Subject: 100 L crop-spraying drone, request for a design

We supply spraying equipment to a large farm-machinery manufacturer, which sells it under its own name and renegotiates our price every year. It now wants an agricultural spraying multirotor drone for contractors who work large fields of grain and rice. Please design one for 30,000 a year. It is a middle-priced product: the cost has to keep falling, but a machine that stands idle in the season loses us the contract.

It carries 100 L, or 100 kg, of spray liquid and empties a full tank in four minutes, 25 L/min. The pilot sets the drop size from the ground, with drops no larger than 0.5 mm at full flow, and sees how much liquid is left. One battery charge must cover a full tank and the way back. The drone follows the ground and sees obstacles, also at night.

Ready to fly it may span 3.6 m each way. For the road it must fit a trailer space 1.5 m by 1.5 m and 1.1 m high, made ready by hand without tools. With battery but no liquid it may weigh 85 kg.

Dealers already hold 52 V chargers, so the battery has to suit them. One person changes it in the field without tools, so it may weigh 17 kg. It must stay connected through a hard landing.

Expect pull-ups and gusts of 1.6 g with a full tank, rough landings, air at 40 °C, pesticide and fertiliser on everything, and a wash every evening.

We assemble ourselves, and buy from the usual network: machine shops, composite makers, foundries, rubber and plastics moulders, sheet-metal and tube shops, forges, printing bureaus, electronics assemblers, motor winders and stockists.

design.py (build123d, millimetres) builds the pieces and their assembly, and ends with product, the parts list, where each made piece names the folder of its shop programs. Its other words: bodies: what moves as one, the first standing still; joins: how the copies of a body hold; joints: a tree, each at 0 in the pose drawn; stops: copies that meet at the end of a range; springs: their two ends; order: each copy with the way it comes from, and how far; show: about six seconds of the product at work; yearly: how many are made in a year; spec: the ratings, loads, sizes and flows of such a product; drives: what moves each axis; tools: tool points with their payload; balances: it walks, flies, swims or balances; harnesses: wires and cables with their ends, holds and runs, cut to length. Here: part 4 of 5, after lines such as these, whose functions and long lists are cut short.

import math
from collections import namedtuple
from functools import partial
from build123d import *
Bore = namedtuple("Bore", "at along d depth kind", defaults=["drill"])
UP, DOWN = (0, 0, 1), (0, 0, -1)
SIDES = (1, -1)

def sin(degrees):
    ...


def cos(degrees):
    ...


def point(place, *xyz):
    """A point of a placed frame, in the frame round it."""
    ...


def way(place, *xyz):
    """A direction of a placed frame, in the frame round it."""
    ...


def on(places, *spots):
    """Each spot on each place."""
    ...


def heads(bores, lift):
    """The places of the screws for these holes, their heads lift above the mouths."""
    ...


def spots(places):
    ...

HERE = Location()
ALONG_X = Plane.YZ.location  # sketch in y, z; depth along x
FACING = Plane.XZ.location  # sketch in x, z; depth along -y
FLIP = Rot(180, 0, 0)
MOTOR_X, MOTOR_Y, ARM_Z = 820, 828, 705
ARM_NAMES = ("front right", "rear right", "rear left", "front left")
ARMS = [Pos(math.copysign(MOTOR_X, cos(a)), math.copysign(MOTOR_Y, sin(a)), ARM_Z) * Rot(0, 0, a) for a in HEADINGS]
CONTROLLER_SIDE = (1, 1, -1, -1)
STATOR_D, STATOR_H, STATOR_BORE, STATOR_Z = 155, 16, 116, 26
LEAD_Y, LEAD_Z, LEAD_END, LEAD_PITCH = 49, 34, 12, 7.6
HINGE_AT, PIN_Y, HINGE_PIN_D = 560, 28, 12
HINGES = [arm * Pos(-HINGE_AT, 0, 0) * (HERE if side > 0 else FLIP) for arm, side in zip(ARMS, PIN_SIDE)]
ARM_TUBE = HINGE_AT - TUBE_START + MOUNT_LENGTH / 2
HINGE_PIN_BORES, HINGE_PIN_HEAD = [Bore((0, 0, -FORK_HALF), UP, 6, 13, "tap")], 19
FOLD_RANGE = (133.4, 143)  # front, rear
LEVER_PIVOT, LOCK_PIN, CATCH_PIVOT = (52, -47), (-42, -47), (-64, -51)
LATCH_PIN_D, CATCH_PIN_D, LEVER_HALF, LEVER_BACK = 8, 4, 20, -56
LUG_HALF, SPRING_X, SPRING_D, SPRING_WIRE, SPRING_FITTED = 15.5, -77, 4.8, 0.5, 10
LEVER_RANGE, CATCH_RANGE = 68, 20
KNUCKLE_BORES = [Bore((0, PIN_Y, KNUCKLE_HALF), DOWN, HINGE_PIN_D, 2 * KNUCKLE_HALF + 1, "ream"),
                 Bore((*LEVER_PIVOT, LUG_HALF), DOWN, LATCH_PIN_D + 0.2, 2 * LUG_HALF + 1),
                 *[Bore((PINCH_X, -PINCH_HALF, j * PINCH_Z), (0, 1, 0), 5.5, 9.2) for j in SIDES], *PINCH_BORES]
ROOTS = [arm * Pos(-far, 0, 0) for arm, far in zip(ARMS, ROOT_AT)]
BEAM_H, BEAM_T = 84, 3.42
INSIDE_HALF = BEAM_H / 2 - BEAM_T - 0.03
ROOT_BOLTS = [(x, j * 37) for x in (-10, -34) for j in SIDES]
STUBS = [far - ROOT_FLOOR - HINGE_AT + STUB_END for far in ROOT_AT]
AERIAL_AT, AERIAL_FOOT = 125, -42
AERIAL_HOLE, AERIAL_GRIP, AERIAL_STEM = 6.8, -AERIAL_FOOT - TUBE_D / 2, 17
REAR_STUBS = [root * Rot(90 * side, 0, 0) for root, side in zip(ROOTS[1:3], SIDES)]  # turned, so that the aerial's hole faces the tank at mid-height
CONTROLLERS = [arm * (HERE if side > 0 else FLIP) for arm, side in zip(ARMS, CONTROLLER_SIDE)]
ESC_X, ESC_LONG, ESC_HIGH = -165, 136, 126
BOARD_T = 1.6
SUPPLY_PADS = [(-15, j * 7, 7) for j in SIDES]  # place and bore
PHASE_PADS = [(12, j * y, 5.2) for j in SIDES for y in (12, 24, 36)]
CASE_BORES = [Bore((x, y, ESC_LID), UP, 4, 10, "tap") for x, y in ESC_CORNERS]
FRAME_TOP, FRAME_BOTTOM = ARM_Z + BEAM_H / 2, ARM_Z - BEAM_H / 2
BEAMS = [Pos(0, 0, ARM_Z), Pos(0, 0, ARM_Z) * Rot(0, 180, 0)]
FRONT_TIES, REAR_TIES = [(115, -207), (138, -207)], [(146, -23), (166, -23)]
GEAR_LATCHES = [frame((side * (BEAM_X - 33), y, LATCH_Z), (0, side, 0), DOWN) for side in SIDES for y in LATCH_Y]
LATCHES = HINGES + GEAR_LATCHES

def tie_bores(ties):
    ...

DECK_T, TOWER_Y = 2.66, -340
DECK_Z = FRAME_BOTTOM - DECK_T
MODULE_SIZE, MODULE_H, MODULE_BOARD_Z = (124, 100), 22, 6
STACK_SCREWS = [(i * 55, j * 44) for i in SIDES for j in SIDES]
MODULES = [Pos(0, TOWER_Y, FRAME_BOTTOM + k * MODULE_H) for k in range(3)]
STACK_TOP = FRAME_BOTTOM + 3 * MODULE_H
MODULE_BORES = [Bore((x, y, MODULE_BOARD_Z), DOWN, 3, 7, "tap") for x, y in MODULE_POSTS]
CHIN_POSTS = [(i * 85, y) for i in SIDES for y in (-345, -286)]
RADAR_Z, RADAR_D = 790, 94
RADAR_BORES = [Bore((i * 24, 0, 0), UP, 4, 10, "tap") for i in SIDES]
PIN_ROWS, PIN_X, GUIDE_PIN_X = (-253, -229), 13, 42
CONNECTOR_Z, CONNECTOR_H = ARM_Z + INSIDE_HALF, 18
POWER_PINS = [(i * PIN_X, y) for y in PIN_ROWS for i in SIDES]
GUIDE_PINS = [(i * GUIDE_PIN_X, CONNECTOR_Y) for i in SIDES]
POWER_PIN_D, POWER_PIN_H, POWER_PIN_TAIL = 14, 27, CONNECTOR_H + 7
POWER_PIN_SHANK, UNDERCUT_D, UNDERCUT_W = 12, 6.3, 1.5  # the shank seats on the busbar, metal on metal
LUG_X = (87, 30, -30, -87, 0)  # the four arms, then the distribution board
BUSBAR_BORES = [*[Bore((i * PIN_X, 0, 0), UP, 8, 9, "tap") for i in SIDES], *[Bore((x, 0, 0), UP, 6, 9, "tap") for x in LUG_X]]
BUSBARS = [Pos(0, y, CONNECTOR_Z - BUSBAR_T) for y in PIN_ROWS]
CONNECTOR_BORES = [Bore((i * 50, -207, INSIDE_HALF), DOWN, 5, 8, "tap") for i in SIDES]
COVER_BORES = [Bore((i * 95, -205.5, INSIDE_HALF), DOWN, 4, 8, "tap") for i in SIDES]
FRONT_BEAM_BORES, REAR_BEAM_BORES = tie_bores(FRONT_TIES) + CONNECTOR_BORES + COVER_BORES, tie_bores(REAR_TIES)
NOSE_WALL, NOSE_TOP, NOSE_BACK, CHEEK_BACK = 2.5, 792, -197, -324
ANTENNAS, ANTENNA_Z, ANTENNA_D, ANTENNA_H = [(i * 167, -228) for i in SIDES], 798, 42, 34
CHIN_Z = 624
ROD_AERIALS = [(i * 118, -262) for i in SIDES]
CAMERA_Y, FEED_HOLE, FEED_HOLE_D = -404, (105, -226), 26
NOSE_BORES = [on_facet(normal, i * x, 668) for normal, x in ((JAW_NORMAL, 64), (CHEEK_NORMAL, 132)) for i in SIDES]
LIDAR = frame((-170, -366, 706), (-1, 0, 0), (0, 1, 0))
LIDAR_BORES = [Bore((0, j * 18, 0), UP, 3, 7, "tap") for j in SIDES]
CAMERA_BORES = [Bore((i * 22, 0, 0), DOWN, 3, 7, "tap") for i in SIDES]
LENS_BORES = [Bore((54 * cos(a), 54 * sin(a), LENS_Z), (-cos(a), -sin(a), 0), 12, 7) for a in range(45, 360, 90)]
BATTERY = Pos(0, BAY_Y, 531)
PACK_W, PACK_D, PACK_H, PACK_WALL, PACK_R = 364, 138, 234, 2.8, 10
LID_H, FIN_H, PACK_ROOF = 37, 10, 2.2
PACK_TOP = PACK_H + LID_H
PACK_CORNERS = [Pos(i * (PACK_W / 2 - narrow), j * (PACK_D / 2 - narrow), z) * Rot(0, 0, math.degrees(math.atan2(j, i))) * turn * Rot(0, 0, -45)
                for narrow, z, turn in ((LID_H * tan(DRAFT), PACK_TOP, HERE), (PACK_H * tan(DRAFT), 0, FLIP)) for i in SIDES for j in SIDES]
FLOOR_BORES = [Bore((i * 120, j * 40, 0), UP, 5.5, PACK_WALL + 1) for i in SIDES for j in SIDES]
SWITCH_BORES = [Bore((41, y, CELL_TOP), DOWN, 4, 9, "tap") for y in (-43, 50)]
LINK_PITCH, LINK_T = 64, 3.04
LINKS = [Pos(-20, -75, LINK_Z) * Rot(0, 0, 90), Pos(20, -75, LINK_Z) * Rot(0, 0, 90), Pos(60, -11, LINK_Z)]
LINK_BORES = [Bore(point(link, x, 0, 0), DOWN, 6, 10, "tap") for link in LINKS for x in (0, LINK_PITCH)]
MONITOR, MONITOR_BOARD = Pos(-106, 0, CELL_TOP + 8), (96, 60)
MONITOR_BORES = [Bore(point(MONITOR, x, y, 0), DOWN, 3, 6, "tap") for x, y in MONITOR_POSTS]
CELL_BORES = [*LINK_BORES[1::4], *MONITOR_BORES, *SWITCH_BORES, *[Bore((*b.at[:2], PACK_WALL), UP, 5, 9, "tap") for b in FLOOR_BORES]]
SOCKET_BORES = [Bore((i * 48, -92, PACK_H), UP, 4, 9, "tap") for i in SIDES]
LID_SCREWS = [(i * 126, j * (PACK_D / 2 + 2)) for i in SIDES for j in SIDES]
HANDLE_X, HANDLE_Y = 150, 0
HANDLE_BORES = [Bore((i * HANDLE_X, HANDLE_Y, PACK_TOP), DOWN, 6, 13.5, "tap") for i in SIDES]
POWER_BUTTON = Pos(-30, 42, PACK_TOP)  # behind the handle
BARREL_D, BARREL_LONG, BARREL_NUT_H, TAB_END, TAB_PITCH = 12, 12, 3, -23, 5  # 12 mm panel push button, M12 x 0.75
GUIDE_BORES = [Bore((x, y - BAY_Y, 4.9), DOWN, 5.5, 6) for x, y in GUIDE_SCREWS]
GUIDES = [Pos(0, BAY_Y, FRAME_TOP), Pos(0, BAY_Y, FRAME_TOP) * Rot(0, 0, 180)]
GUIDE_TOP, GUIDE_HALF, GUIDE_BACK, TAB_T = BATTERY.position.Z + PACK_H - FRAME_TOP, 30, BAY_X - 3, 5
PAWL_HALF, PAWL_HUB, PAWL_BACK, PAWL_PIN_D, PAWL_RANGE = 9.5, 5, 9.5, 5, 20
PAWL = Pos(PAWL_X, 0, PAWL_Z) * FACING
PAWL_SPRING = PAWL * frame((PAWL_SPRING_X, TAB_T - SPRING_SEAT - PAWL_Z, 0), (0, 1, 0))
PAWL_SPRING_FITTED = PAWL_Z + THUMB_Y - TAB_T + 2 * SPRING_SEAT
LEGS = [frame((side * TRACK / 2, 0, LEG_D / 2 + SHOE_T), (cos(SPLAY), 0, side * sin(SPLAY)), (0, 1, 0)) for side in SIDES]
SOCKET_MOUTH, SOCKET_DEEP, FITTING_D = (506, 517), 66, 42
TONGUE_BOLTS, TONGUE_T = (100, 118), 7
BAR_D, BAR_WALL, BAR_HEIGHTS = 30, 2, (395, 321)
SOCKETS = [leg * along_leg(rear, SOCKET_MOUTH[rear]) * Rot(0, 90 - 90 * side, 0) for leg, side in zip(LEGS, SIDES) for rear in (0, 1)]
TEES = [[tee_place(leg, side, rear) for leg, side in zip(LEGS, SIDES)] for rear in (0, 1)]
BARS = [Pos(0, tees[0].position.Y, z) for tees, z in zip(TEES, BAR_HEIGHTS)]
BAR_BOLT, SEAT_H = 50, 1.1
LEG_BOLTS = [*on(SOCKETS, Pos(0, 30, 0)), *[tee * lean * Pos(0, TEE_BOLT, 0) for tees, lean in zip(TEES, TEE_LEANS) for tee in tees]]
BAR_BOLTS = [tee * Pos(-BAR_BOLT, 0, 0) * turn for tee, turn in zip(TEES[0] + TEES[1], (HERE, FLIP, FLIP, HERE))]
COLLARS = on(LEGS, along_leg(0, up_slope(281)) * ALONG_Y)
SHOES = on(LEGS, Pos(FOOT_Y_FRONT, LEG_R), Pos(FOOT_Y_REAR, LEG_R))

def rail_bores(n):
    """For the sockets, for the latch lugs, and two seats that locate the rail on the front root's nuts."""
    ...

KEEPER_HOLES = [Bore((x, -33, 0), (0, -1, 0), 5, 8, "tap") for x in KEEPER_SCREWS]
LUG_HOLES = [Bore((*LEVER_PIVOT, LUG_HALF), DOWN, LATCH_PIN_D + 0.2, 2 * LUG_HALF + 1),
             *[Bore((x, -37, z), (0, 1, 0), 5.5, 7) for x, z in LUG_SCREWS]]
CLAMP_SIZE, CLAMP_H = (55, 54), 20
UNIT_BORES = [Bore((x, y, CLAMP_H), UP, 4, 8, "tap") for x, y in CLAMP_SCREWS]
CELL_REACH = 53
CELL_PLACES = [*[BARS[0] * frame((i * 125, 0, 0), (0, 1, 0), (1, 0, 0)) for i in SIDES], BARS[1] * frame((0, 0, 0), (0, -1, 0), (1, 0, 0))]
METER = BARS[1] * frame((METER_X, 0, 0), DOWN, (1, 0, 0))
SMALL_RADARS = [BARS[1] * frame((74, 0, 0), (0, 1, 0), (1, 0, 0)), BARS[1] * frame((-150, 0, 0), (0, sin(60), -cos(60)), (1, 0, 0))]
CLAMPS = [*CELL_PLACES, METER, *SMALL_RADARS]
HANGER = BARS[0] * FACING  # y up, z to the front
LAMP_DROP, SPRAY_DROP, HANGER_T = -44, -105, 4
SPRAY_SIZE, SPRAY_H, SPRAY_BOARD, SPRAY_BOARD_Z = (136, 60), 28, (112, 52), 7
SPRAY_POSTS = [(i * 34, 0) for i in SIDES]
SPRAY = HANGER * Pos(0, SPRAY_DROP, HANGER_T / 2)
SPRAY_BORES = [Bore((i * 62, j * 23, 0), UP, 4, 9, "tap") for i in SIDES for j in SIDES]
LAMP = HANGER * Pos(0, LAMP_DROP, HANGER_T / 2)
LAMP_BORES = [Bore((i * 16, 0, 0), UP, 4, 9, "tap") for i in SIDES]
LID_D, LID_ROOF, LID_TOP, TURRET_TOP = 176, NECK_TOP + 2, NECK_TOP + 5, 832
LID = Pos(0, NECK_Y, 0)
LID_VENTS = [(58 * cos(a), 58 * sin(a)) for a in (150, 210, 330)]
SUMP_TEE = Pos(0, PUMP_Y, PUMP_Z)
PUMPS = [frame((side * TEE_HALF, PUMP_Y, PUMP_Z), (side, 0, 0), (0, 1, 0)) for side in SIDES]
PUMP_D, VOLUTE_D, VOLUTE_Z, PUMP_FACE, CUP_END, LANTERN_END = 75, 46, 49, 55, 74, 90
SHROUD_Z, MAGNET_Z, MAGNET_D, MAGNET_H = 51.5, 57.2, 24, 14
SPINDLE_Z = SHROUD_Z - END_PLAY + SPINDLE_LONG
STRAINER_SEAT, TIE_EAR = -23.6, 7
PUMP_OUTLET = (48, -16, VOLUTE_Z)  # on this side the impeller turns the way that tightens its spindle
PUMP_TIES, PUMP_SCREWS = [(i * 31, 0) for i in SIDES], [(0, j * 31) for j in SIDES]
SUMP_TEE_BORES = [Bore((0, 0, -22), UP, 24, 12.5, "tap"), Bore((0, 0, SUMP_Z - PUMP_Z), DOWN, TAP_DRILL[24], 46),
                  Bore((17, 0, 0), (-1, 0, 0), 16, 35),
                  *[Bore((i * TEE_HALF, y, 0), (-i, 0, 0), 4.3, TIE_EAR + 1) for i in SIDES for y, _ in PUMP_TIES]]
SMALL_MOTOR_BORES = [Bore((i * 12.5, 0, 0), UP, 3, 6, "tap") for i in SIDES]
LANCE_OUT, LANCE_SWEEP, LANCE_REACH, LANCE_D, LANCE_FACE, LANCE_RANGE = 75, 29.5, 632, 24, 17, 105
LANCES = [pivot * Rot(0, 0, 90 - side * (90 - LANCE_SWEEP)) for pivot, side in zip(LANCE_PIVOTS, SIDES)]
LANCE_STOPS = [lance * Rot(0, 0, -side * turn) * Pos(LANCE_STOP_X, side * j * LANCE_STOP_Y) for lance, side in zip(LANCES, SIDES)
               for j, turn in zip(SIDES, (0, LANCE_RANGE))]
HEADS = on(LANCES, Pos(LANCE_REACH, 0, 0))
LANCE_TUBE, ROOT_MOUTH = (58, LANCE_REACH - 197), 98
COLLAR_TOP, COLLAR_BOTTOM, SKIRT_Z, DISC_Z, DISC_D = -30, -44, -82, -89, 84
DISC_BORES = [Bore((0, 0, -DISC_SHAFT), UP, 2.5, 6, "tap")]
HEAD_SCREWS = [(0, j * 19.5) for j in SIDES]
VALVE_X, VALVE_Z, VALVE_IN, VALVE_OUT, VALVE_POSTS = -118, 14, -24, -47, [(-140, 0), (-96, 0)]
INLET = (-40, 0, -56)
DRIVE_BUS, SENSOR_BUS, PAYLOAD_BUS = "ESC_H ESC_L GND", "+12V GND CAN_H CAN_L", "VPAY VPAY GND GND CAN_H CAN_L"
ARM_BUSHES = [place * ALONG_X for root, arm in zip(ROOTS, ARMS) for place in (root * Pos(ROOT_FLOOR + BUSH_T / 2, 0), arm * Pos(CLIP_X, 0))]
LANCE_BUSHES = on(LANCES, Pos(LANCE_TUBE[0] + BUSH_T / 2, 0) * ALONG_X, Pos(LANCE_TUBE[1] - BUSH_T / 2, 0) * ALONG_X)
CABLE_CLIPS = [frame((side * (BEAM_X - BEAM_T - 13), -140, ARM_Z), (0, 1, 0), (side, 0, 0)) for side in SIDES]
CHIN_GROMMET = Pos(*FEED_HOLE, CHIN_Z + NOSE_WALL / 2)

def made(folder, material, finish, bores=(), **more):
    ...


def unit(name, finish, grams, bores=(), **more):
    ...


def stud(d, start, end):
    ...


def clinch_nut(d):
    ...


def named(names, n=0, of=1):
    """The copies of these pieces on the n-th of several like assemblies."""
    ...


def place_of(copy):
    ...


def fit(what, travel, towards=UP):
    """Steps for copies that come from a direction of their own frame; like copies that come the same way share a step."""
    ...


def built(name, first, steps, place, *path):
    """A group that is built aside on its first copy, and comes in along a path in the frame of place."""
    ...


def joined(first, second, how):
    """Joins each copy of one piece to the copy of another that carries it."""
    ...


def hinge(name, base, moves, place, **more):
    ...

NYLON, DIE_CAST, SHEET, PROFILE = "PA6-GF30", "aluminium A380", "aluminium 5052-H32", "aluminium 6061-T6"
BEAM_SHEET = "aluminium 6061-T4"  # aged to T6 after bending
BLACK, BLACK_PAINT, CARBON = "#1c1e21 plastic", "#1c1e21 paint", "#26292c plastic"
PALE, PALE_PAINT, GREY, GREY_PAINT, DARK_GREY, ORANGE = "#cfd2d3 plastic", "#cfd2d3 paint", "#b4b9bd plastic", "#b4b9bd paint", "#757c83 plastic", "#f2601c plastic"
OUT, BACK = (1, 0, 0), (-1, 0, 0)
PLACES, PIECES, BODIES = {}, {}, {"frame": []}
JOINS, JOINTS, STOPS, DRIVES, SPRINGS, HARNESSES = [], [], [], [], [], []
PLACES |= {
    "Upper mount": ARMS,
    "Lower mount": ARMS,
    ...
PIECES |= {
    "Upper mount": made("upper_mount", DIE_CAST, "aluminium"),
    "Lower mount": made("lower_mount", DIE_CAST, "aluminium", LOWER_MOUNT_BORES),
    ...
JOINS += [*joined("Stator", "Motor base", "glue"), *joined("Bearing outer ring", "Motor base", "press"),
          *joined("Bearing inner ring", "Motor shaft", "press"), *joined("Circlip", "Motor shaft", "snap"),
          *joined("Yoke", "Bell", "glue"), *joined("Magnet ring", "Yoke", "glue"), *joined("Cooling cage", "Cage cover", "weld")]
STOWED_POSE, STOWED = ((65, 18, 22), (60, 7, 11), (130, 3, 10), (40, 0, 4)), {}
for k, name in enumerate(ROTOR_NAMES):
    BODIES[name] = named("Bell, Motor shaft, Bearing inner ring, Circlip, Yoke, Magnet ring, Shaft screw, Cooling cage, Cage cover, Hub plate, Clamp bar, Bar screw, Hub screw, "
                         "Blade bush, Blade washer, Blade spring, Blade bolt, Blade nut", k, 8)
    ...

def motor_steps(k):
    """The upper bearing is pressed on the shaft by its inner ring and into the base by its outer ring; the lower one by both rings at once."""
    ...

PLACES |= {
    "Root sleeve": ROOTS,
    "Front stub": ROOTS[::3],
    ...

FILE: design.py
PIECES |= {
    "Root sleeve": made("root_sleeve", DIE_CAST, BLACK_PAINT),
    "Front stub": unit(f"carbon fibre tube 55 x 51, {STUBS[0]} long", CARBON, 125),
    "Rear stub": unit(f"carbon fibre tube 55 x 51, {STUBS[1]} long, drilled", CARBON, 210),
    "Aerial collar": made("aerial_collar", NYLON, BLACK),
    "Hinge fork": made("hinge_fork", DIE_CAST, BLACK_PAINT),
    "Hinge knuckle": made("hinge_knuckle", DIE_CAST, BLACK_PAINT, KNUCKLE_BORES),
    "Hinge pin": made("hinge_pin", "alloy steel 42CrMo4", "zinc steel", HINGE_PIN_BORES),
    "Hinge spacer": unit("PTFE thrust washer 12.2 x 24 x 1", "white plastic", 1, material="PTFE"),
    "Hinge washer": unit("large washer ISO 7093 M6, 6.4 x 18 x 1.6", "stainless steel", 3),
    "Hinge screw": {"bought": "ISO7380 M6x12"},
    "Pinch screw": {"bought": "ISO4762 M5x20"},
    "Arm tube": unit(f"carbon fibre tube 55 x 51, {ARM_TUBE:.0f} long, drilled and slotted", CARBON, 290),
    "Latch lever": made("latch_lever", NYLON, BLACK),
    "Lever pin": unit("stainless pin 8 x 40, knurled at one end", "stainless steel", 16),  # the knurls aren't drawn
    "Lock pin": unit("stainless pin 8 x 40, knurled at one end", "stainless steel", 16),
    "Catch pin": unit("stainless pin 4 x 40, knurled at one end", "stainless steel", 4),
    "Safety catch": made("safety_catch", NYLON, ORANGE),
    "Catch spring": made("catch_spring", "stainless steel 304", "stainless steel"),
    "Arm clip": made("arm_clip", NYLON, BLACK),
    "Controller bracket": made("controller_bracket", NYLON, BLACK),
    "Controller strap": made("controller_strap", NYLON, BLACK),
    "Strap screw": {"bought": "TAPPING 4.2x16"},
    "Controller board": made("controller_board", "FR4", "green plastic"),
    "Controller board screw": {"bought": "TAPPING 2.9x9.5"},
    "Thermal pad": unit("self-adhesive thermal pad 58 x 84 x 2.5, 5 W/mK", "grey rubber", 20, material="silicone"),
    "Controller case": made("controller_case", DIE_CAST, GREY_PAINT, CASE_BORES),
    "Controller case screw": {"bought": "ISO7380 M4x12"},
}
STUB_COPIES = ("Front stub-1", "Rear stub-1", "Rear stub-2", "Front stub-2")
JOINS += [*[[stub, end, "glue"] for n, stub in enumerate(STUB_COPIES) for end in named("Root sleeve, Hinge fork", n, 4)],
          *joined("Aerial collar", "Rear stub", "glue"), *joined("Arm clip", "Arm tube", "glue"),
          *[join for clamp in ("Hinge knuckle", "Upper mount", "Lower mount", "Controller bracket", "Controller strap")
            for join in joined(clamp, "Arm tube", "clamp")],
          *[join for pin in ("Lever pin", "Lock pin", "Catch pin") for join in joined(pin, "Latch lever", "press")],
          *joined("Thermal pad", "Controller board", "glue")]


def latch(n, name, base, keeper, lug):
    """The lever and the catch of one latch; gives their open pose."""
    lever, catch = f"{name} latch", f"{name} catch"
    BODIES[lever], BODIES[catch] = named("Latch lever, Lock pin, Lever pin, Catch pin, Catch spring", n, 8), named("Safety catch", n, 8)
    JOINTS.extend([hinge(lever, base, lever, LATCHES[n] * Pos(*LEVER_PIVOT), range=[0, LEVER_RANGE], after={catch: CATCH_RANGE},
                         holds_by=[*BODIES[catch], keeper]),
                   hinge(catch, lever, catch, LATCHES[n] * Pos(*CATCH_PIVOT), range=[0, CATCH_RANGE])])
    STOPS.extend([{"joint": lever, "at": LEVER_RANGE, "between": [BODIES[lever][0], lug]},
                  {"joint": catch, "at": CATCH_RANGE, "between": [*BODIES[catch], BODIES[lever][0]]}])
    SPRINGS.append({"copy": BODIES[lever][-1], "from": [lever, point(LATCHES[n], SPRING_X, LEVER_BACK, 0)],
                    "to": [catch, point(LATCHES[n], SPRING_X, LEVER_BACK + SPRING_FITTED, 0)]})
    return {catch: CATCH_RANGE, lever: LEVER_RANGE}


for n, name in enumerate(ARM_NAMES):
    arm, (knuckle, fork) = f"{name} arm", named("Hinge knuckle, Hinge fork", n, 4)
    BODIES[arm] = named("Arm tube, Hinge knuckle, Pinch screw, Arm clip, Controller bracket, Controller strap, Strap screw, Controller board, Controller board screw, Thermal pad, Controller case, "
                        "Controller case screw, Upper mount, Lower mount, Outer pod cover, Inner pod cover, Pod screw, Motor guard, Motor base, Mount bolt, Base screw, Stator, Bearing outer ring", n, 4)
    BODIES[arm].append(f"Arm bush-{2 * n + 2}")
    fold = hinge(arm, "frame", arm, HINGES[n] * Pos(0, PIN_Y), range=[0, FOLD_RANGE["rear" in name]], holds_by=[f"Lock pin-{n + 1}", fork])
    JOINTS.append(fold)
    STOPS.append({"joint": arm, "at": 0, "between": [knuckle, fork]})
    fold["after"] = STOWED | latch(n, name, arm, fork, knuckle) | ({arm.replace("rear", "front"): FOLD_RANGE[0]} if "rear" in name else {})


def root_steps(n):
    own = partial(named, n=n, of=4)
    steps = [*fit([STUB_COPIES[n]], 80, OUT), *fit([f"Aerial collar-{n}"] * (n in (1, 2)), 280, OUT), *fit(own("Hinge fork"), 70, OUT),
             *fit(own("Arm bush")[:1], 20, DOWN)]
    return built(f"root {n + 1}", own("Root sleeve"), steps, ROOTS[n], (90, 0, 0))


def latch_steps(n):
    own = partial(named, n=n, of=8)
    steps = [*fit(own("Lock pin, Catch spring"), 45), *fit(own("Safety catch"), 25, (0, 1, 0)), *fit(own("Catch pin"), 45)]
    return [*built(f"latch {n + 1}", own("Latch lever"), steps, LATCHES[n], (-4, 0, 0), (0, -28, 0)), *fit(own("Lever pin"), 45)]


def arm_steps(n):
    own = partial(named, n=n, of=4)
    steps = [*fit(own("Arm bush")[1:], 300, DOWN), *fit(own("Lower mount"), 40, DOWN), *fit(own("Upper mount"), 40),
             *fit(own("Inner pod cover"), ARM_TUBE, OUT), *fit(own("Outer pod cover"), 60, OUT), *fit(own("Pod screw"), 35),
             *motor_steps(2 * n), *motor_steps(2 * n + 1), *fit(own("Arm clip"), 320, (0, 0, -CONTROLLER_SIDE[n])),
             *fit(own("Controller bracket"), 100), *fit(own("Controller strap"), 100, DOWN),
             *fit(own("Strap screw"), 40), *fit(own("Controller board"), 40, DOWN),
             *fit(own("Controller board screw, Thermal pad, Controller case, Controller case screw"), 50)]
    return [*fit(own("Hinge knuckle, Hinge spacer"), 95, OUT), *fit(own("Hinge pin"), 95), *fit(own("Hinge washer, Hinge screw"), 20),
            *latch_steps(n),
            *built(f"arm {n + 1}", own("Arm tube"), steps, ARMS[n], (80, 0, 0)), *fit(own("Pinch screw"), 30)]


# Centre frame and nose
PLACES |= {
    "Side beam": BEAMS,
    "Front crossbeam": BEAMS[:1],
    "Rear crossbeam": BEAMS[:1],
    "Beam screw": on(BEAMS[:1], *heads(tie_bores(FRONT_TIES + REAR_TIES), BEAM_H / 2 - INSIDE_HALF)),
    "Root bolt": on(ROOTS, *[Pos(x, y, BEAM_H / 2) for x, y in ROOT_BOLTS]),
    "Root nut": [place * FLIP * Pos(0, 0, BEAM_H / 2 + DECK_T * (place.position.Y < -280)) for place in on(ROOTS, *spots(ROOT_BOLTS))],
    "Front plate": [Pos(0, 0, DECK_Z)],
    "Stack nut": [Pos(x, TOWER_Y + y, DECK_Z) * FLIP for x, y in STACK_SCREWS],
    "Module case": MODULES,
    "Distribution board": on(MODULES[:1], Pos(0, 0, MODULE_BOARD_Z)),
    "Avionics board": on(MODULES[1:2], Pos(0, 0, MODULE_BOARD_Z)),
    "Radio board": on(MODULES[2:], Pos(0, 0, MODULE_BOARD_Z)),
    "Module board screw": on(MODULES, *heads(MODULE_BORES, BOARD_T)),
    "Radar base": [Pos(0, TOWER_Y, STACK_TOP)],
    "Stack screw": [Pos(x, TOWER_Y + y, STACK_TOP + 3) for x, y in STACK_SCREWS],
    "Tower radar": [Pos(0, TOWER_Y, RADAR_Z)],
    "Radar screw": on([Pos(0, TOWER_Y, RADAR_Z)], *heads(RADAR_BORES, 3)),
    "Connector body": [Pos(0, 0, CONNECTOR_Z)],
    "Connector screw": on(BEAMS[:1], *heads(CONNECTOR_BORES, 4)),
    "Power pin": [Pos(x, y, CONNECTOR_Z + CONNECTOR_H) for x, y in POWER_PINS],
    "Guide pin": [Pos(x, y, CONNECTOR_Z + CONNECTOR_H) for x, y in GUIDE_PINS],
    "Busbar": BUSBARS,
    "Terminal screw": on(BUSBARS, *heads(BUSBAR_BORES[2:], 1.5)),
    "Nose cover": [HERE],
    "Nose screw": heads(NOSE_BORES, 0),
    "Cover screw": on(BEAMS[:1], *heads(COVER_BORES, 3)),
    "Chin": [HERE],
    "Chin screw": [Pos(x, y, FRAME_BOTTOM) for x, y in CHIN_POSTS],
    "Radome": [Pos(0, TOWER_Y)],
    "Tower cap": [Pos(0, TOWER_Y)],
    "Fisheye window": on([Pos(0, TOWER_Y)], *heads(LENS_BORES, -3)),
    "RTK antenna": [Pos(x, y, ANTENNA_Z) for x, y in ANTENNAS],
    "Antenna cap": [Pos(x, y, ANTENNA_Z) for x, y in ANTENNAS],
    "Rod aerial": [Pos(x, y, CHIN_Z) for x, y in ROD_AERIALS],
    "Elbow aerial": [place * Pos(AERIAL_AT, 0, AERIAL_FOOT) * Rot(0, 0, 90 - 90 * side) for place, side in zip(REAR_STUBS, SIDES)],
    "LiDAR housing": [HERE],
    "LiDAR": [LIDAR],
    "LiDAR dome": [LIDAR * Pos(0, 0, 14)],
    "Chin camera": [Pos(0, CAMERA_Y, CHIN_Z)],
    "Sensor screw": [*on([LIDAR], *heads(LIDAR_BORES, NOSE_WALL)), *on([Pos(0, CAMERA_Y, CHIN_Z)], *heads(CAMERA_BORES, NOSE_WALL))],
}
LIDAR_UNIT = "hemispherical LiDAR 56 x 37, 12 V 7 W"
PIECES |= {
    "Side beam": made("side_beam", BEAM_SHEET, GREY_PAINT),
    "Front crossbeam": made("front_crossbeam", PROFILE, GREY_PAINT, FRONT_BEAM_BORES),
    "Rear crossbeam": made("rear_crossbeam", PROFILE, GREY_PAINT, REAR_BEAM_BORES),
    "Beam screw": {"bought": "ISO7380 M5x10"},
    "Root bolt": {"bought": "ISO4762 M6x100"},
    "Root nut": {"bought": "ISO7040 M6"},
    "Front plate": made("front_plate", SHEET, "black anodised aluminium"),
    "Stack nut": clinch_nut(4),
    "Module case": made("module_case", DIE_CAST, BLACK_PAINT, MODULE_BORES),
    "Distribution board": made("distribution_board", "FR4", "green plastic"),
    "Avionics board": made("avionics_board", "FR4", "green plastic"),
    "Radio board": made("radio_board", "FR4", "green plastic"),
    "Module board screw": {"bought": "ISO7380 M3x6"},
    "Radar base": made("radar_base", NYLON, BLACK),
    "Stack screw": {"bought": "ISO4762 M4x75"},
    "Tower radar": unit("millimetre-wave radar with four-camera head, 94 x 178, 12 V 12 W", BLACK, 650, RADAR_BORES),
    "Radar screw": {"bought": "ISO7380 M4x10"},
    "Connector body": made("connector_body", "PBT-GF30 V0", BLACK),
    "Connector screw": {"bought": "ISO7380 M5x10"},
    "Power pin": made("power_pin", "brass C360", "gold", threads=[stud(8, (0, 0, -POWER_PIN_TAIL), (0, 0, -CONNECTOR_H - UNDERCUT_W))]),
    "Guide pin": made("guide_pin", "stainless steel 304", "stainless steel"),
    "Busbar": made("busbar", "copper", "copper", BUSBAR_BORES),
    "Terminal screw": {"bought": "ISO7380 M6x8"},
    "Nose cover": made("nose_cover", "ASA", GREY),
    "Nose screw": {"bought": "TAPPING 2.9x9.5"},
    "Cover screw": {"bought": "ISO7380 M4x10"},
    "Chin": made("chin", "ASA", GREY),
    "Chin screw": {"bought": "TAPPING 3.5x13"},
    "Radome": made("radome", "ASA", DARK_GREY),
    "Tower cap": made("tower_cap", "ASA", DARK_GREY),
    "Fisheye window": unit("glass dome window 12 x 4", "#0c0e14 plastic", 1, material="glass"),
    "RTK antenna": unit("helical GNSS antenna 34 x 28, self-adhesive, with lead", BLACK, 18),
    "Antenna cap": made("antenna_cap", "ASA", DARK_GREY),
    "Rod aerial": unit("snap-in rod aerial 2.4 and 5.8 GHz, 12 x 78, with lead", BLACK, 12),
    "Elbow aerial": unit("snap-in rod aerial 2.4 and 5.8 GHz, 12 x 78, with elbow and lead", BLACK, 12),
    "LiDAR housing": made("lidar_housing", "ASA", DARK_GREY),
    "LiDAR": unit(LIDAR_UNIT, GREY_PAINT, 110, LIDAR_BORES),
    "LiDAR dome": unit(LIDAR_UNIT, "#0b4f8a plastic", 40),
    "Chin camera": unit("FPV and downward camera 84 x 58 x 49, 12 V 4 W", DARK_GREY, 160, CAMERA_BORES),
    "Sensor screw": {"bought": "ISO7380 M3x8"},
}
JOINS += [*joined("Stack nut", "Front plate", "press"), *joined("Guide pin", "Connector body", "press"), *joined("Radome", "Nose cover", "glue"),
          *joined("Tower cap", "Radome", "glue"), *joined("Fisheye window", "Tower cap", "glue"),
          *joined("RTK antenna", "Nose cover", "glue"), *joined("Antenna cap", "Nose cover", "weld"), *joined("LiDAR housing", "Nose cover", "weld"),
          *[[aerial, seat, "snap"] for aerial, seat in zip(named("Rod aerial, Elbow aerial"), 2 * named("Chin") + named("Aerial collar"))]]


# Battery
PLACES |= {
    "Battery guide": GUIDES,
    "Guide screw": on(GUIDES, *heads(GUIDE_BORES, 0)),
    "Guide nut": on(GUIDES, *[Pos(*b.at[:2], -BEAM_T) * FLIP for b in GUIDE_BORES]),
    "Battery catch": on(GUIDES, PAWL),
    "Battery catch pin": on(GUIDES, PAWL * Pos(0, 0, -GUIDE_HALF)),
    "Battery catch spring": on(GUIDES, PAWL_SPRING),
    "Battery case": [BATTERY],
    "Cell stack": [BATTERY],
    "Floor screw": on([BATTERY], *heads(FLOOR_BORES, 0)),
    "Pack switch": [BATTERY],
    "Pack switch screw": on([BATTERY], *heads(SWITCH_BORES, 3)),
    "Pack socket": [BATTERY],
    "Pack socket screw": on([BATTERY], *heads(SOCKET_BORES, 3)),
    "Cell link": on([BATTERY], *LINKS),
    "Link screw": on([BATTERY], *heads(LINK_BORES, LINK_T)),
    "Battery board": [BATTERY * MONITOR],
    "Battery board screw": on([BATTERY], *heads(MONITOR_BORES, BOARD_T)),
    "Battery top": [BATTERY],
    "Power button": [BATTERY * POWER_BUTTON],
    "Power button nut": [BATTERY * POWER_BUTTON * Pos(0, 0, -PACK_ROOF) * FLIP],
    "Battery top screw": on([BATTERY], *[Pos(x, y, PACK_H + 3) for x, y in LID_SCREWS]),
    "Battery bumper": on([BATTERY], *PACK_CORNERS),
    "Battery handle": [BATTERY * Pos(0, HANDLE_Y, PACK_TOP)],
    "Handle screw": on([BATTERY], *heads(HANDLE_BORES, 4.5)),
}
PANEL_BUTTON = "sealed momentary push button M12 x 0.75 with nut, IP65, solder tabs"
PIECES |= {
    "Battery guide": made("battery_guide", NYLON, GREY),
    "Guide screw": {"bought": "ISO7380 M5x12"},
    "Guide nut": clinch_nut(5),
    "Battery catch": made("battery_catch", PROFILE, "aluminium"),
    "Battery catch pin": unit("stainless pin 5 x 60, knurled at one end", "stainless steel", 9),  # the knurl isn't drawn
    "Battery catch spring": made("battery_catch_spring", "stainless steel 304", "stainless steel"),
    "Battery case": made("battery_case", "PC-ABS V0", GREY),
    "Cell stack": unit("lithium pouch cell stack 14S, 52 V 41 Ah, in an insulating frame with inserts, balance socket and thermistor", "aluminium",
                       11300, CELL_BORES),
    "Floor screw": {"bought": "ISO7380 M5x10"},
    "Pack switch": unit("solid-state battery protection switch 80 V 600 A, 1200 A for 10 s, with fuse, precharge and shunt", BLACK, 300,
                        LINK_BORES[3:5]),
    "Pack switch screw": {"bought": "ISO7380 M4x10"},
    "Pack socket": unit("blind-mate power socket, 4 x 14 mm, 600 A", DARK_GREY, 260, LINK_BORES[:3:2] + SOCKET_BORES),
    "Pack socket screw": {"bought": "ISO7380 M4x10"},
    "Cell link": made("cell_link", "copper", "copper"),
    "Link screw": {"bought": "ISO7380 M6x10"},
    "Battery board": made("battery_board", "FR4", "green plastic"),
    "Battery board screw": {"bought": "ISO7380 M3x6"},
    "Battery top": made("battery_top", DIE_CAST, GREY_PAINT, HANDLE_BORES),
    "Power button": unit(PANEL_BUTTON, "stainless steel", 6, threads=[stud(BARREL_D, (0, 0, 0), (0, 0, -BARREL_LONG))]),
    "Power button nut": unit(PANEL_BUTTON, "nickel", 1, [Bore((0, 0, 0), UP, BARREL_D, BARREL_NUT_H, "tap")]),
    "Battery top screw": {"bought": "TAPPING 3.5x13"},
    "Battery bumper": made("battery_bumper", "TPU", DARK_GREY),
    "Battery handle": made("battery_handle", NYLON, GREY),
    "Handle screw": {"bought": "ISO7380 M6x12"},
}
BODIES["battery"] = named("Battery case, Cell stack, Floor screw, Pack switch, Pack switch screw, Pack socket, Pack socket screw, Cell link, Link screw, Battery board, Battery board screw, Battery top, Battery top screw, "
                          "Power button, Power button nut, Battery bumper, Battery handle, Handle screw")
JOINS += [*joined("Guide nut", "Side beam", "press"), *joined("Battery catch pin", "Battery guide", "press"),
          *[[bumper, seat, "glue"] for k, seat in enumerate(named("Battery top, Battery case")) for bumper in named("Battery bumper", k, 2)]]
PACK_CATCHES = ("right battery catch", "left battery catch")
for n, name in enumerate(PACK_CATCHES):
    catch, spring, guide = named("Battery catch, Battery catch spring, Battery guide", n, 2)
    BODIES[name] = [catch]
    JOINTS.append(hinge(name, "frame", name, place_of(catch) * FLIP, range=[0, PAWL_RANGE]))
    STOPS += [{"joint": name, "at": end, "between": [catch, guide]} for end in (0, PAWL_RANGE)]
    SPRINGS.append({"copy": spring, "from": ["frame", point(place_of(spring), 0, 0, 0)],
                    "to": [name, point(place_of(spring), 0, 0, PAWL_SPRING_FITTED)]})
JOINTS.append({"name": "battery", "type": "slide", "on": "frame", "moves": "battery", "at": point(BATTERY, 0, 0, PACK_H), "axis": UP,
               "range": [0, 280], "comes_out": True, "after": dict.fromkeys(PACK_CATCHES, PAWL_RANGE),
               "holds_by": ["Battery catch-1", "Battery top-1"]})
STOPS.append({"joint": "battery", "at": 0, "between": ["Battery top-1", "Battery guide-1"]})
BATTERY_STEPS = [*fit(named("Cell stack"), 240),
                 *fit(named("Floor screw, Pack switch, Pack switch screw, Pack socket, Pack socket screw, Cell link, Link screw, Battery board, Battery board screw"), 60),
                 *built("pack lid", named("Battery top"), fit(named("Power button, Power button nut"), 30), HERE, (0, 0, 60)),
                 *fit(named("Battery top screw, Battery bumper, Battery handle, Handle screw"), 60)]


def guide_steps(n):
    own = partial(named, n=n, of=2)
    steps = [*fit(own("Battery catch spring"), 20), *fit(own("Battery catch"), 30, (0, 1, 0)), *fit(own("Battery catch pin"), 65, DOWN)]
    return built(f"guide {n + 1}", own("Battery guide"), steps, HERE, (0, 0, 160))

# Landing gear
PLACES |= {
    "Right leg": LEGS[:1],
    "Left leg": LEGS[1:],
    "Shoe": SHOES,
    "Leg collar": COLLARS,
    "Leg socket": SOCKETS,
    "Front tee": TEES[0],
    "Right rear tee": TEES[1][:1],
    "Left rear tee": TEES[1][1:],
    "Leg bolt": on(LEG_BOLTS, Pos(0, 0, FITTING_D / 2 + SEAT_H)),
    "Leg nut": on(LEG_BOLTS, FLIP * Pos(0, 0, FITTING_D / 2 + SEAT_H)),
    "Front crossbar": BARS[:1],
    "Rear crossbar": BARS[1:],
    "Tee cap": [*TEES[0], TEES[1][0] * FLIP, TEES[1][1]],
    "Crossbar bolt": on(BAR_BOLTS, Pos(0, 0, BAR_D / 2 + 4)),
    "Crossbar nut": on(BAR_BOLTS, FLIP * Pos(0, 0, BAR_D / 2 + 4)),
    "Right rail": [HERE],
    "Left rail": [HERE],
    "Socket screw": on(SOCKETS, *[Pos(0, y, -TONGUE_T / 2) * FLIP for y in TONGUE_BOLTS]),
    "Latch keeper": GEAR_LATCHES,
    "Keeper screw": on(GEAR_LATCHES, *heads(KEEPER_HOLES, BEAM_T)),
    "Latch lug": GEAR_LATCHES,
    "Lug screw": on(GEAR_LATCHES, *heads(LUG_HOLES[1:], 0)),
    "Bar clamp": on(CLAMPS, HERE, FLIP),
    "Clamp screw": on(CLAMPS, *heads(UNIT_BORES, 2 * CLAMP_H)),
    "Clamp pin": on(CELL_PLACES, Pos(0, 0, -CLAMP_H)),
    "Load cell": CELL_PLACES,
    "Flow meter": [METER],
    "Small radar": SMALL_RADARS,
    "Lamp hanger": [HANGER],
    "Work lamp": [LAMP],
    "Lamp lens": [LAMP],
    "Spray board": [SPRAY * Pos(0, 0, SPRAY_BOARD_Z)],
    "Spray board screw": on([SPRAY], *[Pos(x, y, SPRAY_BOARD_Z + BOARD_T) for x, y in SPRAY_POSTS]),
    "Spray case": [SPRAY],
    "Hanger screw": [*on([SPRAY], *heads(SPRAY_BORES, HANGER_T)), *on([LAMP], *heads(LAMP_BORES, HANGER_T))],
}
WORK_LAMP = "LED work lamp 86 x 46, ten lenses, 52 V 40 W"
PIECES |= {
    "Right leg": made("right_leg", PROFILE, BLACK_PAINT),
    "Left leg": made("left_leg", PROFILE, BLACK_PAINT),
    "Shoe": made("shoe", NYLON, BLACK),
    "Leg collar": made("leg_collar", NYLON, BLACK),
    "Leg socket": made("leg_socket", DIE_CAST, BLACK_PAINT),
    "Front tee": made("front_tee", NYLON, BLACK),
    "Tee cap": made("tee_cap", NYLON, BLACK),
    "Right rear tee": made("right_rear_tee", DIE_CAST, BLACK_PAINT),
    "Left rear tee": made("left_rear_tee", DIE_CAST, BLACK_PAINT),
    "Leg bolt": {"bought": "ISO7380 M5x55", "material": "stainless steel 304"},
    "Leg nut": {"bought": "ISO7040 M5"},
    "Front crossbar": made("front_crossbar", PROFILE, BLACK_PAINT),
    "Rear crossbar": made("rear_crossbar", PROFILE, BLACK_PAINT),
    "Crossbar bolt": {"bought": "ISO7380 M5x45", "material": "stainless steel 304"},
    "Crossbar nut": {"bought": "ISO7040 M5"},
    "Right rail": made("right_rail", PROFILE, "black anodised aluminium", rail_bores(0)),
    "Left rail": made("left_rail", PROFILE, "black anodised aluminium", rail_bores(1)),
    "Socket screw": {"bought": "ISO7380 M6x16"},
    "Latch keeper": made("latch_keeper", PROFILE, "black anodised aluminium", KEEPER_HOLES),
    "Keeper screw": {"bought": "ISO7380 M5x10"},
    "Latch lug": made("latch_lug", PROFILE, "black anodised aluminium"),
    "Lug screw": {"bought": "ISO7380 M5x12"},
    "Bar clamp": made("bar_clamp", NYLON, BLACK),
    "Clamp screw": {"bought": "ISO7380 M4x45"},
    "Clamp pin": unit("coiled stainless spring pin 8 x 40, 8.5 across when free", "stainless steel", 10),
    "Load cell": unit("shear-pin load cell 200 kg, flange 54 x 52, with lead", "aluminium", 110, UNIT_BORES),
    "Flow meter": unit("two-channel electromagnetic flow meter, 2 x 20 L/min, 12 mm push-in ports", BLACK, 280, UNIT_BORES),
    "Small radar": unit("millimetre-wave radar 84 x 64, CAN, 12 V 3 W", DARK_GREY, 150, UNIT_BORES),
    "Lamp hanger": made("lamp_hanger", NYLON, BLACK),
    "Work lamp": unit(WORK_LAMP, BLACK_PAINT, 150, LAMP_BORES),
    "Lamp lens": unit(WORK_LAMP, PALE, 8),
    "Spray board": made("spray_board", "FR4", "green plastic"),
    "Spray board screw": {"bought": "TAPPING 2.9x9.5"},
    "Spray case": made("spray_case", DIE_CAST, "#3a3f44 paint", SPRAY_BORES),
    "Hanger screw": {"bought": "ISO7380 M4x10"},
}
LEG_COPIES, CLAMPED = named("Right leg, Left leg"), named("Load cell, Flow meter, Small radar")
# Gear and airframe count as one body, though the four latches part them
JOINS += [*[[pin, bar, "press"] for pin, bar in zip(named("Clamp pin"), named("Front crossbar") + named("Front crossbar, Rear crossbar"))],
          *[[fitting, leg, "glue"] for n, leg in enumerate(LEG_COPIES) for fitting in named("Shoe, Leg collar", n, 2)],
          *joined("Lamp hanger", "Front crossbar", "glue")]
for k, name in enumerate(("right front", "right rear", "left front", "left rear")):
    latch(4 + k, f"{name} gear", "frame", f"Latch keeper-{k + 1}", named("Right rail, Left rail")[k // 2])


def clamp_steps(k):
    return fit([*named("Bar clamp", k, len(CLAMPS)), *named("Clamp pin")[k:k + 1], CLAMPED[k], *named("Clamp screw", k, len(CLAMPS))], 50)


def leg_steps(n):
    own, side = partial(named, n=n, of=2), ("Right", "Left")[n]
    tees = [{"put": tee, "from": way(socket, 0, 1, 0), "travel": 400}
            for tee, socket in zip((own("Front tee"), named(f"{side} rear tee")), SOCKETS[2 * n:])]
    steps = [*fit(own("Shoe"), 40, (0, -1, 0)), *fit(own("Leg collar"), 360), *tees, *fit(named("Tee cap")[n::2] + own("Lance stop"), 40),
             *fit(own("Leg socket"), 80, (0, 1, 0)),
             *fit([f"{name}-{k + 1}" for name in ("Leg bolt", "Leg nut") for k in (2 * n, 2 * n + 1, 4 + n, 6 + n)], 55),
             {"put": named(f"{side} rail"), "from": way(SOCKETS[2 * n], *UP), "travel": 60}, *fit(own("Socket screw"), 20),
             *fit(own("Latch lug"), 40, (0, -1, 0)), *fit(own("Lug screw"), 30)]
    return built(f"{side.lower()} leg", [LEG_COPIES[n]], steps, HERE, (SIDES[n] * 120, 0, 0))


FRONT_BAR_STEPS = [*fit(named("Lamp hanger"), 330, OUT), {"put": named("Work lamp, Lamp lens"), "from": way(LAMP, *UP), "travel": 30},
                   *fit(named("Spray board, Spray board screw, Spray case, Hanger screw"), 40), *clamp_steps(0), *clamp_steps(1)]
REAR_BAR_STEPS = [step for k in range(2, len(CLAMPS)) for step in clamp_steps(k)]


# Tank, pumps and lances
PLACES |= {
    "Tank": [HERE],
    "Tank lug": on(CELL_PLACES[:2], Pos(0, 0, CELL_REACH)),
    "Rear tank lug": on(CELL_PLACES[2:], Pos(0, 0, CELL_REACH)),
    "Tank lid": [LID],
    "Lid seal": [LID * Pos(0, 0, LID_ROOF - 3)],
    "Filler cap": [LID * Pos(0, 0, TURRET_TOP)],
    "Vent valve": on([LID], *[Pos(x, y, LID_TOP) for x, y in LID_VENTS]),
    "Level sensor": [Pos(0, 14, 600) * FACING],
    "Sump tee": [SUMP_TEE],
    "Strainer": [SUMP_TEE],
    "Strainer seal": [SUMP_TEE * Pos(0, 0, STRAINER_SEAT)],
    "Hose clamp": [*on(PUMPS, Pos(*PUMP_OUTLET) * ALONG_X), *on(HEADS, Pos(*INLET) * ALONG_X * FLIP)],
    "Pump housing": PUMPS,
    "Inlet seal": on(PUMPS, Pos(0, 0, -9.5)),
    "Pump seal": on(PUMPS, Pos(0, 0, PUMP_FACE - 0.75)),
    "Pump cup": PUMPS,
    "Pump spindle": on(PUMPS, Pos(0, 0, SPINDLE_Z) * FLIP),
    "Impeller": PUMPS,
    "Impeller bush": on(PUMPS, Pos(0, 0, SHROUD_Z)),
    "Impeller magnet": on(PUMPS, Pos(0, 0, MAGNET_Z)),
    "Drive magnet": PUMPS,
    "Pump lantern": PUMPS,
    "Pump motor": on(PUMPS, Pos(0, 0, LANTERN_END)),
    "Pump motor shaft": on(PUMPS, Pos(0, 0, LANTERN_END)),
    "Pump bolt": on(PUMPS, *[Pos(x, y, PUMP_FACE + 6) for x, y in PUMP_TIES]),
    "Pump nut": on(PUMPS, *[Pos(x, y, 0.28 - TIE_EAR) * FLIP for x, y in PUMP_TIES]),
    "Pump screw": on(PUMPS, *[Pos(x, y, PUMP_FACE + 6) for x, y in PUMP_SCREWS]),
    "Small motor screw": on([*on(PUMPS, Pos(0, 0, LANTERN_END)), *on(HEADS, Pos(0, 0, COLLAR_TOP))], *heads(SMALL_MOTOR_BORES, 3)),
    "Lance root": LANCES,
    "Lance stop": on(LANCE_STOPS, Pos(0, 0, LANCE_FACE - 7.5)),
    "Friction washer": on(LANCES, Pos(0, 0, LANCE_FACE - 1)),
    "Lance bolt": on(LANCES, Pos(0, 0, LANCE_FACE - 7) * FLIP),
    "Lance nut": on(LANCES, Pos(0, 0, LANCE_FACE + 9.05)),
    "Lance tube": on(LANCES, Pos(LANCE_TUBE[0], 0, 0) * ALONG_X),
    "Lance head": HEADS,
    "Spray valve": on(HEADS, Pos(0, 0, VALVE_Z)),
    "Valve screw": on(HEADS, *[Pos(x, y, VALVE_Z - 2) * FLIP for x, y in VALVE_POSTS]),
    "Atomizer collar": HEADS,
    "Shaft seal": on(HEADS, Pos(0, 0, COLLAR_TOP - 7)),
    "Atomizer motor": on(HEADS, Pos(0, 0, COLLAR_TOP)),
    "Atomizer shaft": on(HEADS, Pos(0, 0, COLLAR_TOP)),
    "Atomizer housing": HEADS,
    "Atomizer screw": on(HEADS, *[Pos(x, y, COLLAR_TOP - 5) * FLIP for x, y in HEAD_SCREWS]),
    "Atomizer disc": HEADS,
    "Disc screw": on(HEADS, Pos(0, 0, DISC_Z) * FLIP),
}
PUMP_MOTOR = "sealed brushless motor 50 x 22 with driver, 52 V 150 W, 9000 rpm"
ATOMIZER_MOTOR = "sealed brushless motor 31 x 21 with driver, 52 V 100 W, 0.12 N m, to 15000 rpm"
PIECES |= {
    "Tank": made("tank", "HDPE", "#e9e6da plastic"),
    "Tank lug": made("tank_lug", "HDPE", "#e9e6da plastic"),
    "Rear tank lug": made("rear_tank_lug", "HDPE", "#e9e6da plastic"),
    "Tank lid": made("tank_lid", "PP", DARK_GREY),
    "Lid seal": unit("closed-cell EPDM foam gasket 142 x 153.5 x 3", "black rubber", 2, material="foam"),
    "Filler cap": made("filler_cap", "TPU", ORANGE),
    "Vent valve": unit("snap-in breather valve, 10 mm", BLACK, 2),
    "Level sensor": unit("weld-on capacitive level sensor 20 x 30, 3.3 V, with lead", BLACK, 6, material="HDPE"),
    "Sump tee": made("sump_tee", "HDPE", BLACK, SUMP_TEE_BORES),
    "Strainer": unit("screw-in strainer cartridge M24 x 1.5, 50 mesh", BLACK, 20, threads=[stud(24, (0, 0, STRAINER_SEAT), (0, 0, -12))]),
    "Strainer seal": unit("flat gasket 24 x 30 x 2, FKM", "black rubber", 1, material="rubber FKM"),
    "Hose clamp": unit("stainless ear clamp 14 x 7", "stainless steel", 2),
    "Pump housing": made("pump_housing", "PP-GF30", BLACK),
    "Inlet seal": {"bought": "ORING 14x3.5", "material": "rubber FKM"},
    "Pump seal": {"bought": "ORING 46.5x2", "material": "rubber FKM"},
    "Pump cup": made("pump_cup", "PP-GF30", BLACK),
    "Pump spindle": unit("shoulder screw 4 x 12, M3, stainless A4", "stainless steel", 2, material="stainless steel 316",
                         threads=[stud(3, (0, 0, 0), (0, 0, -6))]),
    "Impeller": made("impeller", "PP-GF30", BLACK),
    "Impeller bush": unit("resin-impregnated carbon pump bush 4 x 7 x 11.5, flange 9 x 1.5", BLACK, 1, material="graphite"),
    "Impeller magnet": unit("six-pole neodymium ring magnet 24 x 10 x 14, sealed in a polypropylene jacket", BLACK, 30, material="PP-GF30"),
    "Drive magnet": unit("outer hub of a magnetic coupling, 38 x 26, 5 mm D bore, 0.4 N m", "nickel", 85, material="steel"),
    "Pump lantern": made("pump_lantern", NYLON, BLACK),
    "Pump motor": unit(PUMP_MOTOR, BLACK_PAINT, 170, SMALL_MOTOR_BORES),
    "Pump motor shaft": unit(PUMP_MOTOR, "stainless steel", 5),
    "Pump bolt": {"bought": "ISO4762 M4x75", "material": "stainless steel 304"},
    "Pump nut": {"bought": "ISO10511 M4", "material": "stainless steel 304"},
    "Pump screw": {"bought": "TAPPING 3.5x16"},
    "Small motor screw": {"bought": "ISO7380 M3x8"},
    "Lance root": made("lance_root", DIE_CAST, BLACK_PAINT),
    "Lance stop": {"bought": "ISO2338 8x16"},
    "Friction washer": unit("nylon washer 8.4 x 22 x 1", BLACK, 1, material="PA6"),
    "Lance bolt": {"bought": "ISO7380 M8x30"},
    "Lance nut": {"bought": "ISO7040 M8"},
    "Lance tube": unit(f"carbon fibre tube 24 x 21, {LANCE_TUBE[1] - LANCE_TUBE[0]} long", CARBON, 65),
    "Lance head": made("lance_head", NYLON, BLACK),
    "Spray valve": unit("solenoid valve 2/2, closed at rest, 12 mm push-in ports, PH socket, 52 V 8 W", BLACK, 90),
    "Valve screw": {"bought": "TAPPING 2.9x9.5"},
    "Atomizer collar": made("atomizer_collar", NYLON, ORANGE),
    "Shaft seal": unit("radial shaft seal 5 x 12 x 4, FKM", "black rubber", 1, material="rubber FKM"),
    "Atomizer motor": unit(ATOMIZER_MOTOR, BLACK_PAINT, 85, SMALL_MOTOR_BORES),
    "Atomizer shaft": unit(ATOMIZER_MOTOR, "stainless steel", 11, DISC_BORES),
    "Atomizer housing": made("atomizer_housing", "PP-GF30", BLACK),
    "Atomizer screw": {"bought": "TAPPING 2.9x13"},
    "Atomizer disc": made("atomizer_disc", "PP-GF30", BLACK),
    "Disc screw": {"bought": "ISO4762 M2.5x8", "material": "stainless steel 316"},
}
# Impeller and motor shaft count as one body, though only the field through the cup's wall joins them
JOINS += [*[[piece, "Tank-1", "weld"] for piece in named("Tank lug, Rear tank lug, Sump tee, Level sensor")], *joined("Tank lid", "Tank", "snap"),
          *joined("Lid seal", "Tank lid", "press"),
          *joined("Filler cap", "Tank lid", "snap"), *joined("Vent valve", "Tank lid", "snap"), *joined("Impeller magnet", "Impeller", "weld"),
          *joined("Impeller bush", "Impeller", "press"), *joined("Drive magnet", "Pump motor shaft", "press"),
          *joined("Impeller magnet", "Drive magnet", "magnet"), *joined("Lance tube", "Lance root", "glue"),
          *joined("Lance head", "Lance tube", "glue"), *joined("Shaft seal", "Atomizer collar", "press"),
          *[[clamp, stem, "clamp"] for clamp, stem in zip(named("Hose clamp"), named("Pump housing, Atomizer housing"))],
          *[[stop, tee, "press"] for n, tee in enumerate(named("Right rear tee, Left rear tee")) for stop in named("Lance stop", n, 2)]]
for n, side in enumerate(("right", "left")):
    lance, atomizer, pump = f"{side} lance", f"{side} atomizer", f"{side} pump"
    BODIES[lance] = [*named("Lance root, Lance tube, Lance head, Spray valve, Valve screw, Atomizer collar, Shaft seal, Atomizer motor, Atomizer housing, Atomizer screw", n, 2), *named("Small motor screw, Hose clamp", 2 + n, 4)]
    BODIES[atomizer], BODIES[pump] = named("Atomizer shaft, Atomizer disc, Disc screw", n,
                                           2), named("Pump motor shaft, Drive magnet, Impeller magnet, Impeller, Impeller bush", n, 2)
    JOINTS += [hinge(lance, "frame", lance, LANCES[n] * Pos(0, 0, LANCE_FACE) * (HERE if n else FLIP), range=[0, LANCE_RANGE],
                     holds_by=named("Friction washer, Lance root", n, 2)),
               hinge(atomizer, lance, atomizer, HEADS[n] * Pos(0, 0, COLLAR_TOP)), hinge(pump, "frame", pump, PUMPS[n] * Pos(0, 0, LANTERN_END))]
    # At 15 L/min a disc takes 0.12 N m at 2600 rpm and throws drops of 0.4 mm; its pump takes 0.12 N m at 9000 rpm and 1.8 bar.
    DRIVES += [{"joint": atomizer, "by": named("Atomizer motor, Atomizer shaft", n, 2), "rated": 0.12, "peak": 0.2, "speed": 15000 * 6},
               {"joint": pump, "by": named("Pump motor, Pump motor shaft", n, 2), "rated": 0.15, "peak": 0.3, "speed": 9000 * 6}]


def pump_steps(n):
    own = partial(named, n=n, of=2)
    rotor = [*fit(own("Impeller magnet"), 15), *fit(own("Impeller bush"), 25, DOWN)]
    wet = [*built(f"impeller {n + 1}", own("Impeller"), rotor, PUMPS[n], (0, 0, -25)), *fit(own("Pump spindle"), 30)]
    dry = [{"put": own("Pump motor, Pump motor shaft"), "from": way(PUMPS[n], *UP), "travel": 25}, *fit(named("Small motor screw", n, 4), 45),
           *fit(own("Drive magnet"), 35, DOWN)]
    steps = [*fit(own("Pump seal") + named("Hose clamp", n, 4), 10), *built(f"wet end {n + 1}", own("Pump cup"), wet, PUMPS[n], (0, 0, 20)),
             *built(f"pump drive {n + 1}", own("Pump lantern"), dry, PUMPS[n], (0, 0, 25)), *fit(own("Pump screw"), 70)]
    return [*fit(own("Inlet seal"), 20), *built(f"pump {n + 1}", own("Pump housing"), steps, PUMPS[n], (0, 0, 250)), *fit(own("Pump bolt"), 130),
            *fit(own("Pump nut"), 9)]


def lance_steps(n):
    own = partial(named, n=n, of=2)
    drive = [{"put": own("Atomizer motor, Atomizer shaft"), "from": UP, "travel": 65}, *fit(named("Small motor screw", 2 + n, 4), 65),
             *fit(own("Shaft seal"), 60, DOWN)]
    inner, outer = own("Lance bush")
    steps = [*fit([inner], 15, DOWN), *fit([outer], 15), *fit(own("Lance root"), 50, BACK), *fit(own("Lance head"), 45, OUT),
             *fit(own("Spray valve"), 60, DOWN), *fit(own("Valve screw"), 70),
             *built(f"atomizer {n + 1}", own("Atomizer collar"), drive, HERE, (0, 0, -40)), *fit(own("Atomizer housing"), 60, DOWN),
             *fit(own("Atomizer screw"), 70), *fit(own("Atomizer disc"), 20, DOWN),
             *fit(own("Disc screw") + named("Hose clamp", 2 + n, 4), 12)]
    return [*fit(own("Friction washer"), 40, DOWN), *built(f"lance {n + 1}", own("Lance tube"), steps, LANCES[n], (0, 0, -7), (100, 0, 0)),
            *fit(own("Lance bolt, Lance nut"), 55)]


TANK_STEPS = [*fit(named("Tank lug, Rear tank lug"), 80, DOWN), *fit(named("Level sensor"), 40),
              *fit(named("Sump tee, Strainer seal, Strainer"), 60, DOWN), *pump_steps(0), *pump_steps(1),
              *built("lid", named("Tank lid"), [*fit(named("Lid seal"), 30, DOWN), *fit(named("Vent valve, Filler cap"), 40)], HERE, (0, 0, 30))]


# Wiring
PLACES |= {
    "Arm bush": ARM_BUSHES,
    "Lance bush": LANCE_BUSHES,
    "Chin bush": [CHIN_GROMMET],
    "Cable clip": CABLE_CLIPS,
}
PIECES |= {
    "Arm bush": unit("slit rubber cable bush 51 x 18 x 8", "black rubber", 16, material="rubber EPDM"),
    "Lance bush": unit("slit two-hole rubber gland insert 21 x 8", "black rubber", 2, material="rubber EPDM"),
    "Chin bush": unit("slit rubber cable bush 26 x 7.5 x 8", "black rubber", 5, material="rubber EPDM"),
    "Cable clip": unit("self-adhesive hinged cable clip 18", BLACK, 3, material="PA6"),
}
JOINS += [*[[bush, tube, "press"] for n, stub in enumerate(STUB_COPIES) for bush, tube in zip(named("Arm bush", n, 4), (stub, f"Arm tube-{n + 1}"))],
          *joined("Lance bush", "Lance tube", "press"), *joined("Chin bush", "Chin", "press"), *joined("Cable clip", "Side beam", "glue")]
for n, side in enumerate(("right", "left")):
    BODIES[f"{side} lance"] += named("Lance bush", n, 2)
COLOURS = ("red", "black", "white", "blue", "yellow")
FORE, AFT = (0, -1, 0), (0, 1, 0)


def socket(board, ref, **more):
    return {"board": board if board[-1].isdigit() else f"{board} board-1", "ref": f"J{ref}", **more}


def lead(copy, at, out, by="lead", **more):
    """A wire end on a copy, in that copy's frame."""
    return {"on": copy, "by": by, "at": point(place_of(copy), *at), "out": way(place_of(copy), *out), **more}


def gripped(copy, y=0):
    return {"by": copy, "at": point(place_of(copy), 0, y, 0), "along": way(place_of(copy), *UP)}


def tied(copy, at, along):
    return {"tie": copy, "at": at, "along": along}


def taped(copy, at, along):
    return {"by": "tape", "on": copy, "at": at, "along": along}


def wires(first, second, nets, size, amps):
    return [[net, f"{first}.{k + 1}", f"{second}.{k + 1}", f"{size} silicone {COLOURS[k % 5]}", amps if k < 2 else 0.05]
            for k, net in enumerate(nets.split())]


def cable(first, second, nets, mm2, d, amps, skip=0, loaded=2, colours=COLOURS):
    cores = [[net, str(k + 1 + skip), str(k + 1), colours[k], amps if k < loaded else 0.05] for k, net in enumerate(nets.split())]
    return {"kind": f"{len(cores)}x{mm2} PUR cable", "d": d, "from": first, "to": second, "cores": cores}


def coax(first, second):
    return {"kind": "coax", "d": 1.37, "from": first, "to": second}


def harness(name, after, ends, runs, holds=None, **contents):
    HARNESSES.append({"name": name, "after": after, "ends": ends, "holds": holds or {}, "runs": runs, **contents})


def lugs(n, out, **more):
    return {pole: lead(bar, (LUG_X[n], 0, 0), out, "ring M6", row=DOWN, **more) for pole, bar in zip(("plus", "minus"), named("Busbar"))}


def arm_wiring(n):
    side, rear, board, name = CONTROLLER_SIDE[n], n in (1, 2), f"Controller board-{n + 1}", ARM_NAMES[n].capitalize()
    here, near = partial(point, CONTROLLERS[n]), "clip" if rear else "root"
    fitted = {"after": f"@arm {n + 1}"}
    ends = lugs(n, (side, 0, 0), **fitted) | {"bus": socket("Avionics", n + 1, keyed="by length", **fitted), "in+": socket(board, 1),
                                              "in-": socket(board, 2), "command": socket(board, 9)}
    holds = {"root": gripped(f"Arm bush-{2 * n + 1}") | fitted, "arm": gripped(f"Arm bush-{2 * n + 2}")}
    corner = [(side * 183, -211, 700)] if rear else [(side * 150, -240, 712)]
    feed, signal, crossing = (255, 270, 840) if rear else (99, 195, 665)
    runs = [*[[pole, feed, *[(side * 95, y, 705)] * rear, *corner, near] for pole, y in zip(("plus", "minus"), PIN_ROWS)],
            {"via": ["bus", signal, (side * 95, -300, 695), (side * 125, -240, 700), *corner, near], "cover": "twisted"}, ["root", crossing, "arm"],
            *[["arm", 104, here(-198, 10, z), here(ESC_X + x, 42, z), end] for end, (x, z, _) in zip(("in+", "in-"), SUPPLY_PADS)],
            ["arm", 100, here(-212, 18, 0), here(-204, 48, 0), "command"]]
    if rear:
        ends |= {"aerial": lead(f"Elbow aerial-{n}", (0, 0, AERIAL_STEM), UP, **fitted),
                 "radio": socket("Radio", 2 + 3 * n, exit=(side, 0, 0), **fitted)}
        holds["clip"] = gripped(f"Cable clip-{n}") | fitted
        runs += [["clip", 153, (side * 201, -30, ARM_Z), "root"], ["aerial", 185, "root"],
                 ["radio", 290, (side * 90, -320, 716), (side * 125, -240, 706), *corner, "clip"]]
    supply = [["VBAT", "plus.1", "in+.1", "25 mm2 silicone red", 115], ["GND", "minus.1", "in-.1", "25 mm2 silicone black", 115]]
    harness(f"{name} arm", board, ends, runs, holds, wires=supply + wires("bus", "command", DRIVE_BUS, "AWG26", 0.05),
            cables=[coax("aerial", "radio")] * rear)
    ends, runs, phases = {}, [], []
    for k, (_, z, _) in enumerate(PHASE_PADS):
        level, rank = SIDES[k // 3], k % 3
        ends[f"pad{k}"] = socket(board, 3 + k, out=way(CONTROLLERS[n], cos(45), -sin(45), 0))
        ends[f"coil{k}"] = lead(f"Stator-{2 * n + 1 + (level != side)}", (level * (1 - rank) * LEAD_PITCH, LEAD_Y, LEAD_END - STATOR_Z), DOWN)
        along = [here(-128, 50, z), here(-94, 51, z), *[here(x, LEAD_Y + 1, level * (4 + 8 * rank)) for x in (-52, -26)],
                 here((1 - rank) * LEAD_PITCH - 2, LEAD_Y, level * 36)]
        runs.append({"via": [f"pad{k}", 201 - 10 * rank, *along, f"coil{k}"], "dressed": True})
        phases.append([f"PHASE{k}", f"pad{k}.1", f"coil{k}.1", "AWG6 silicone black", 87])
    harness(f"{name} phases", board, ends, runs, wires=phases)
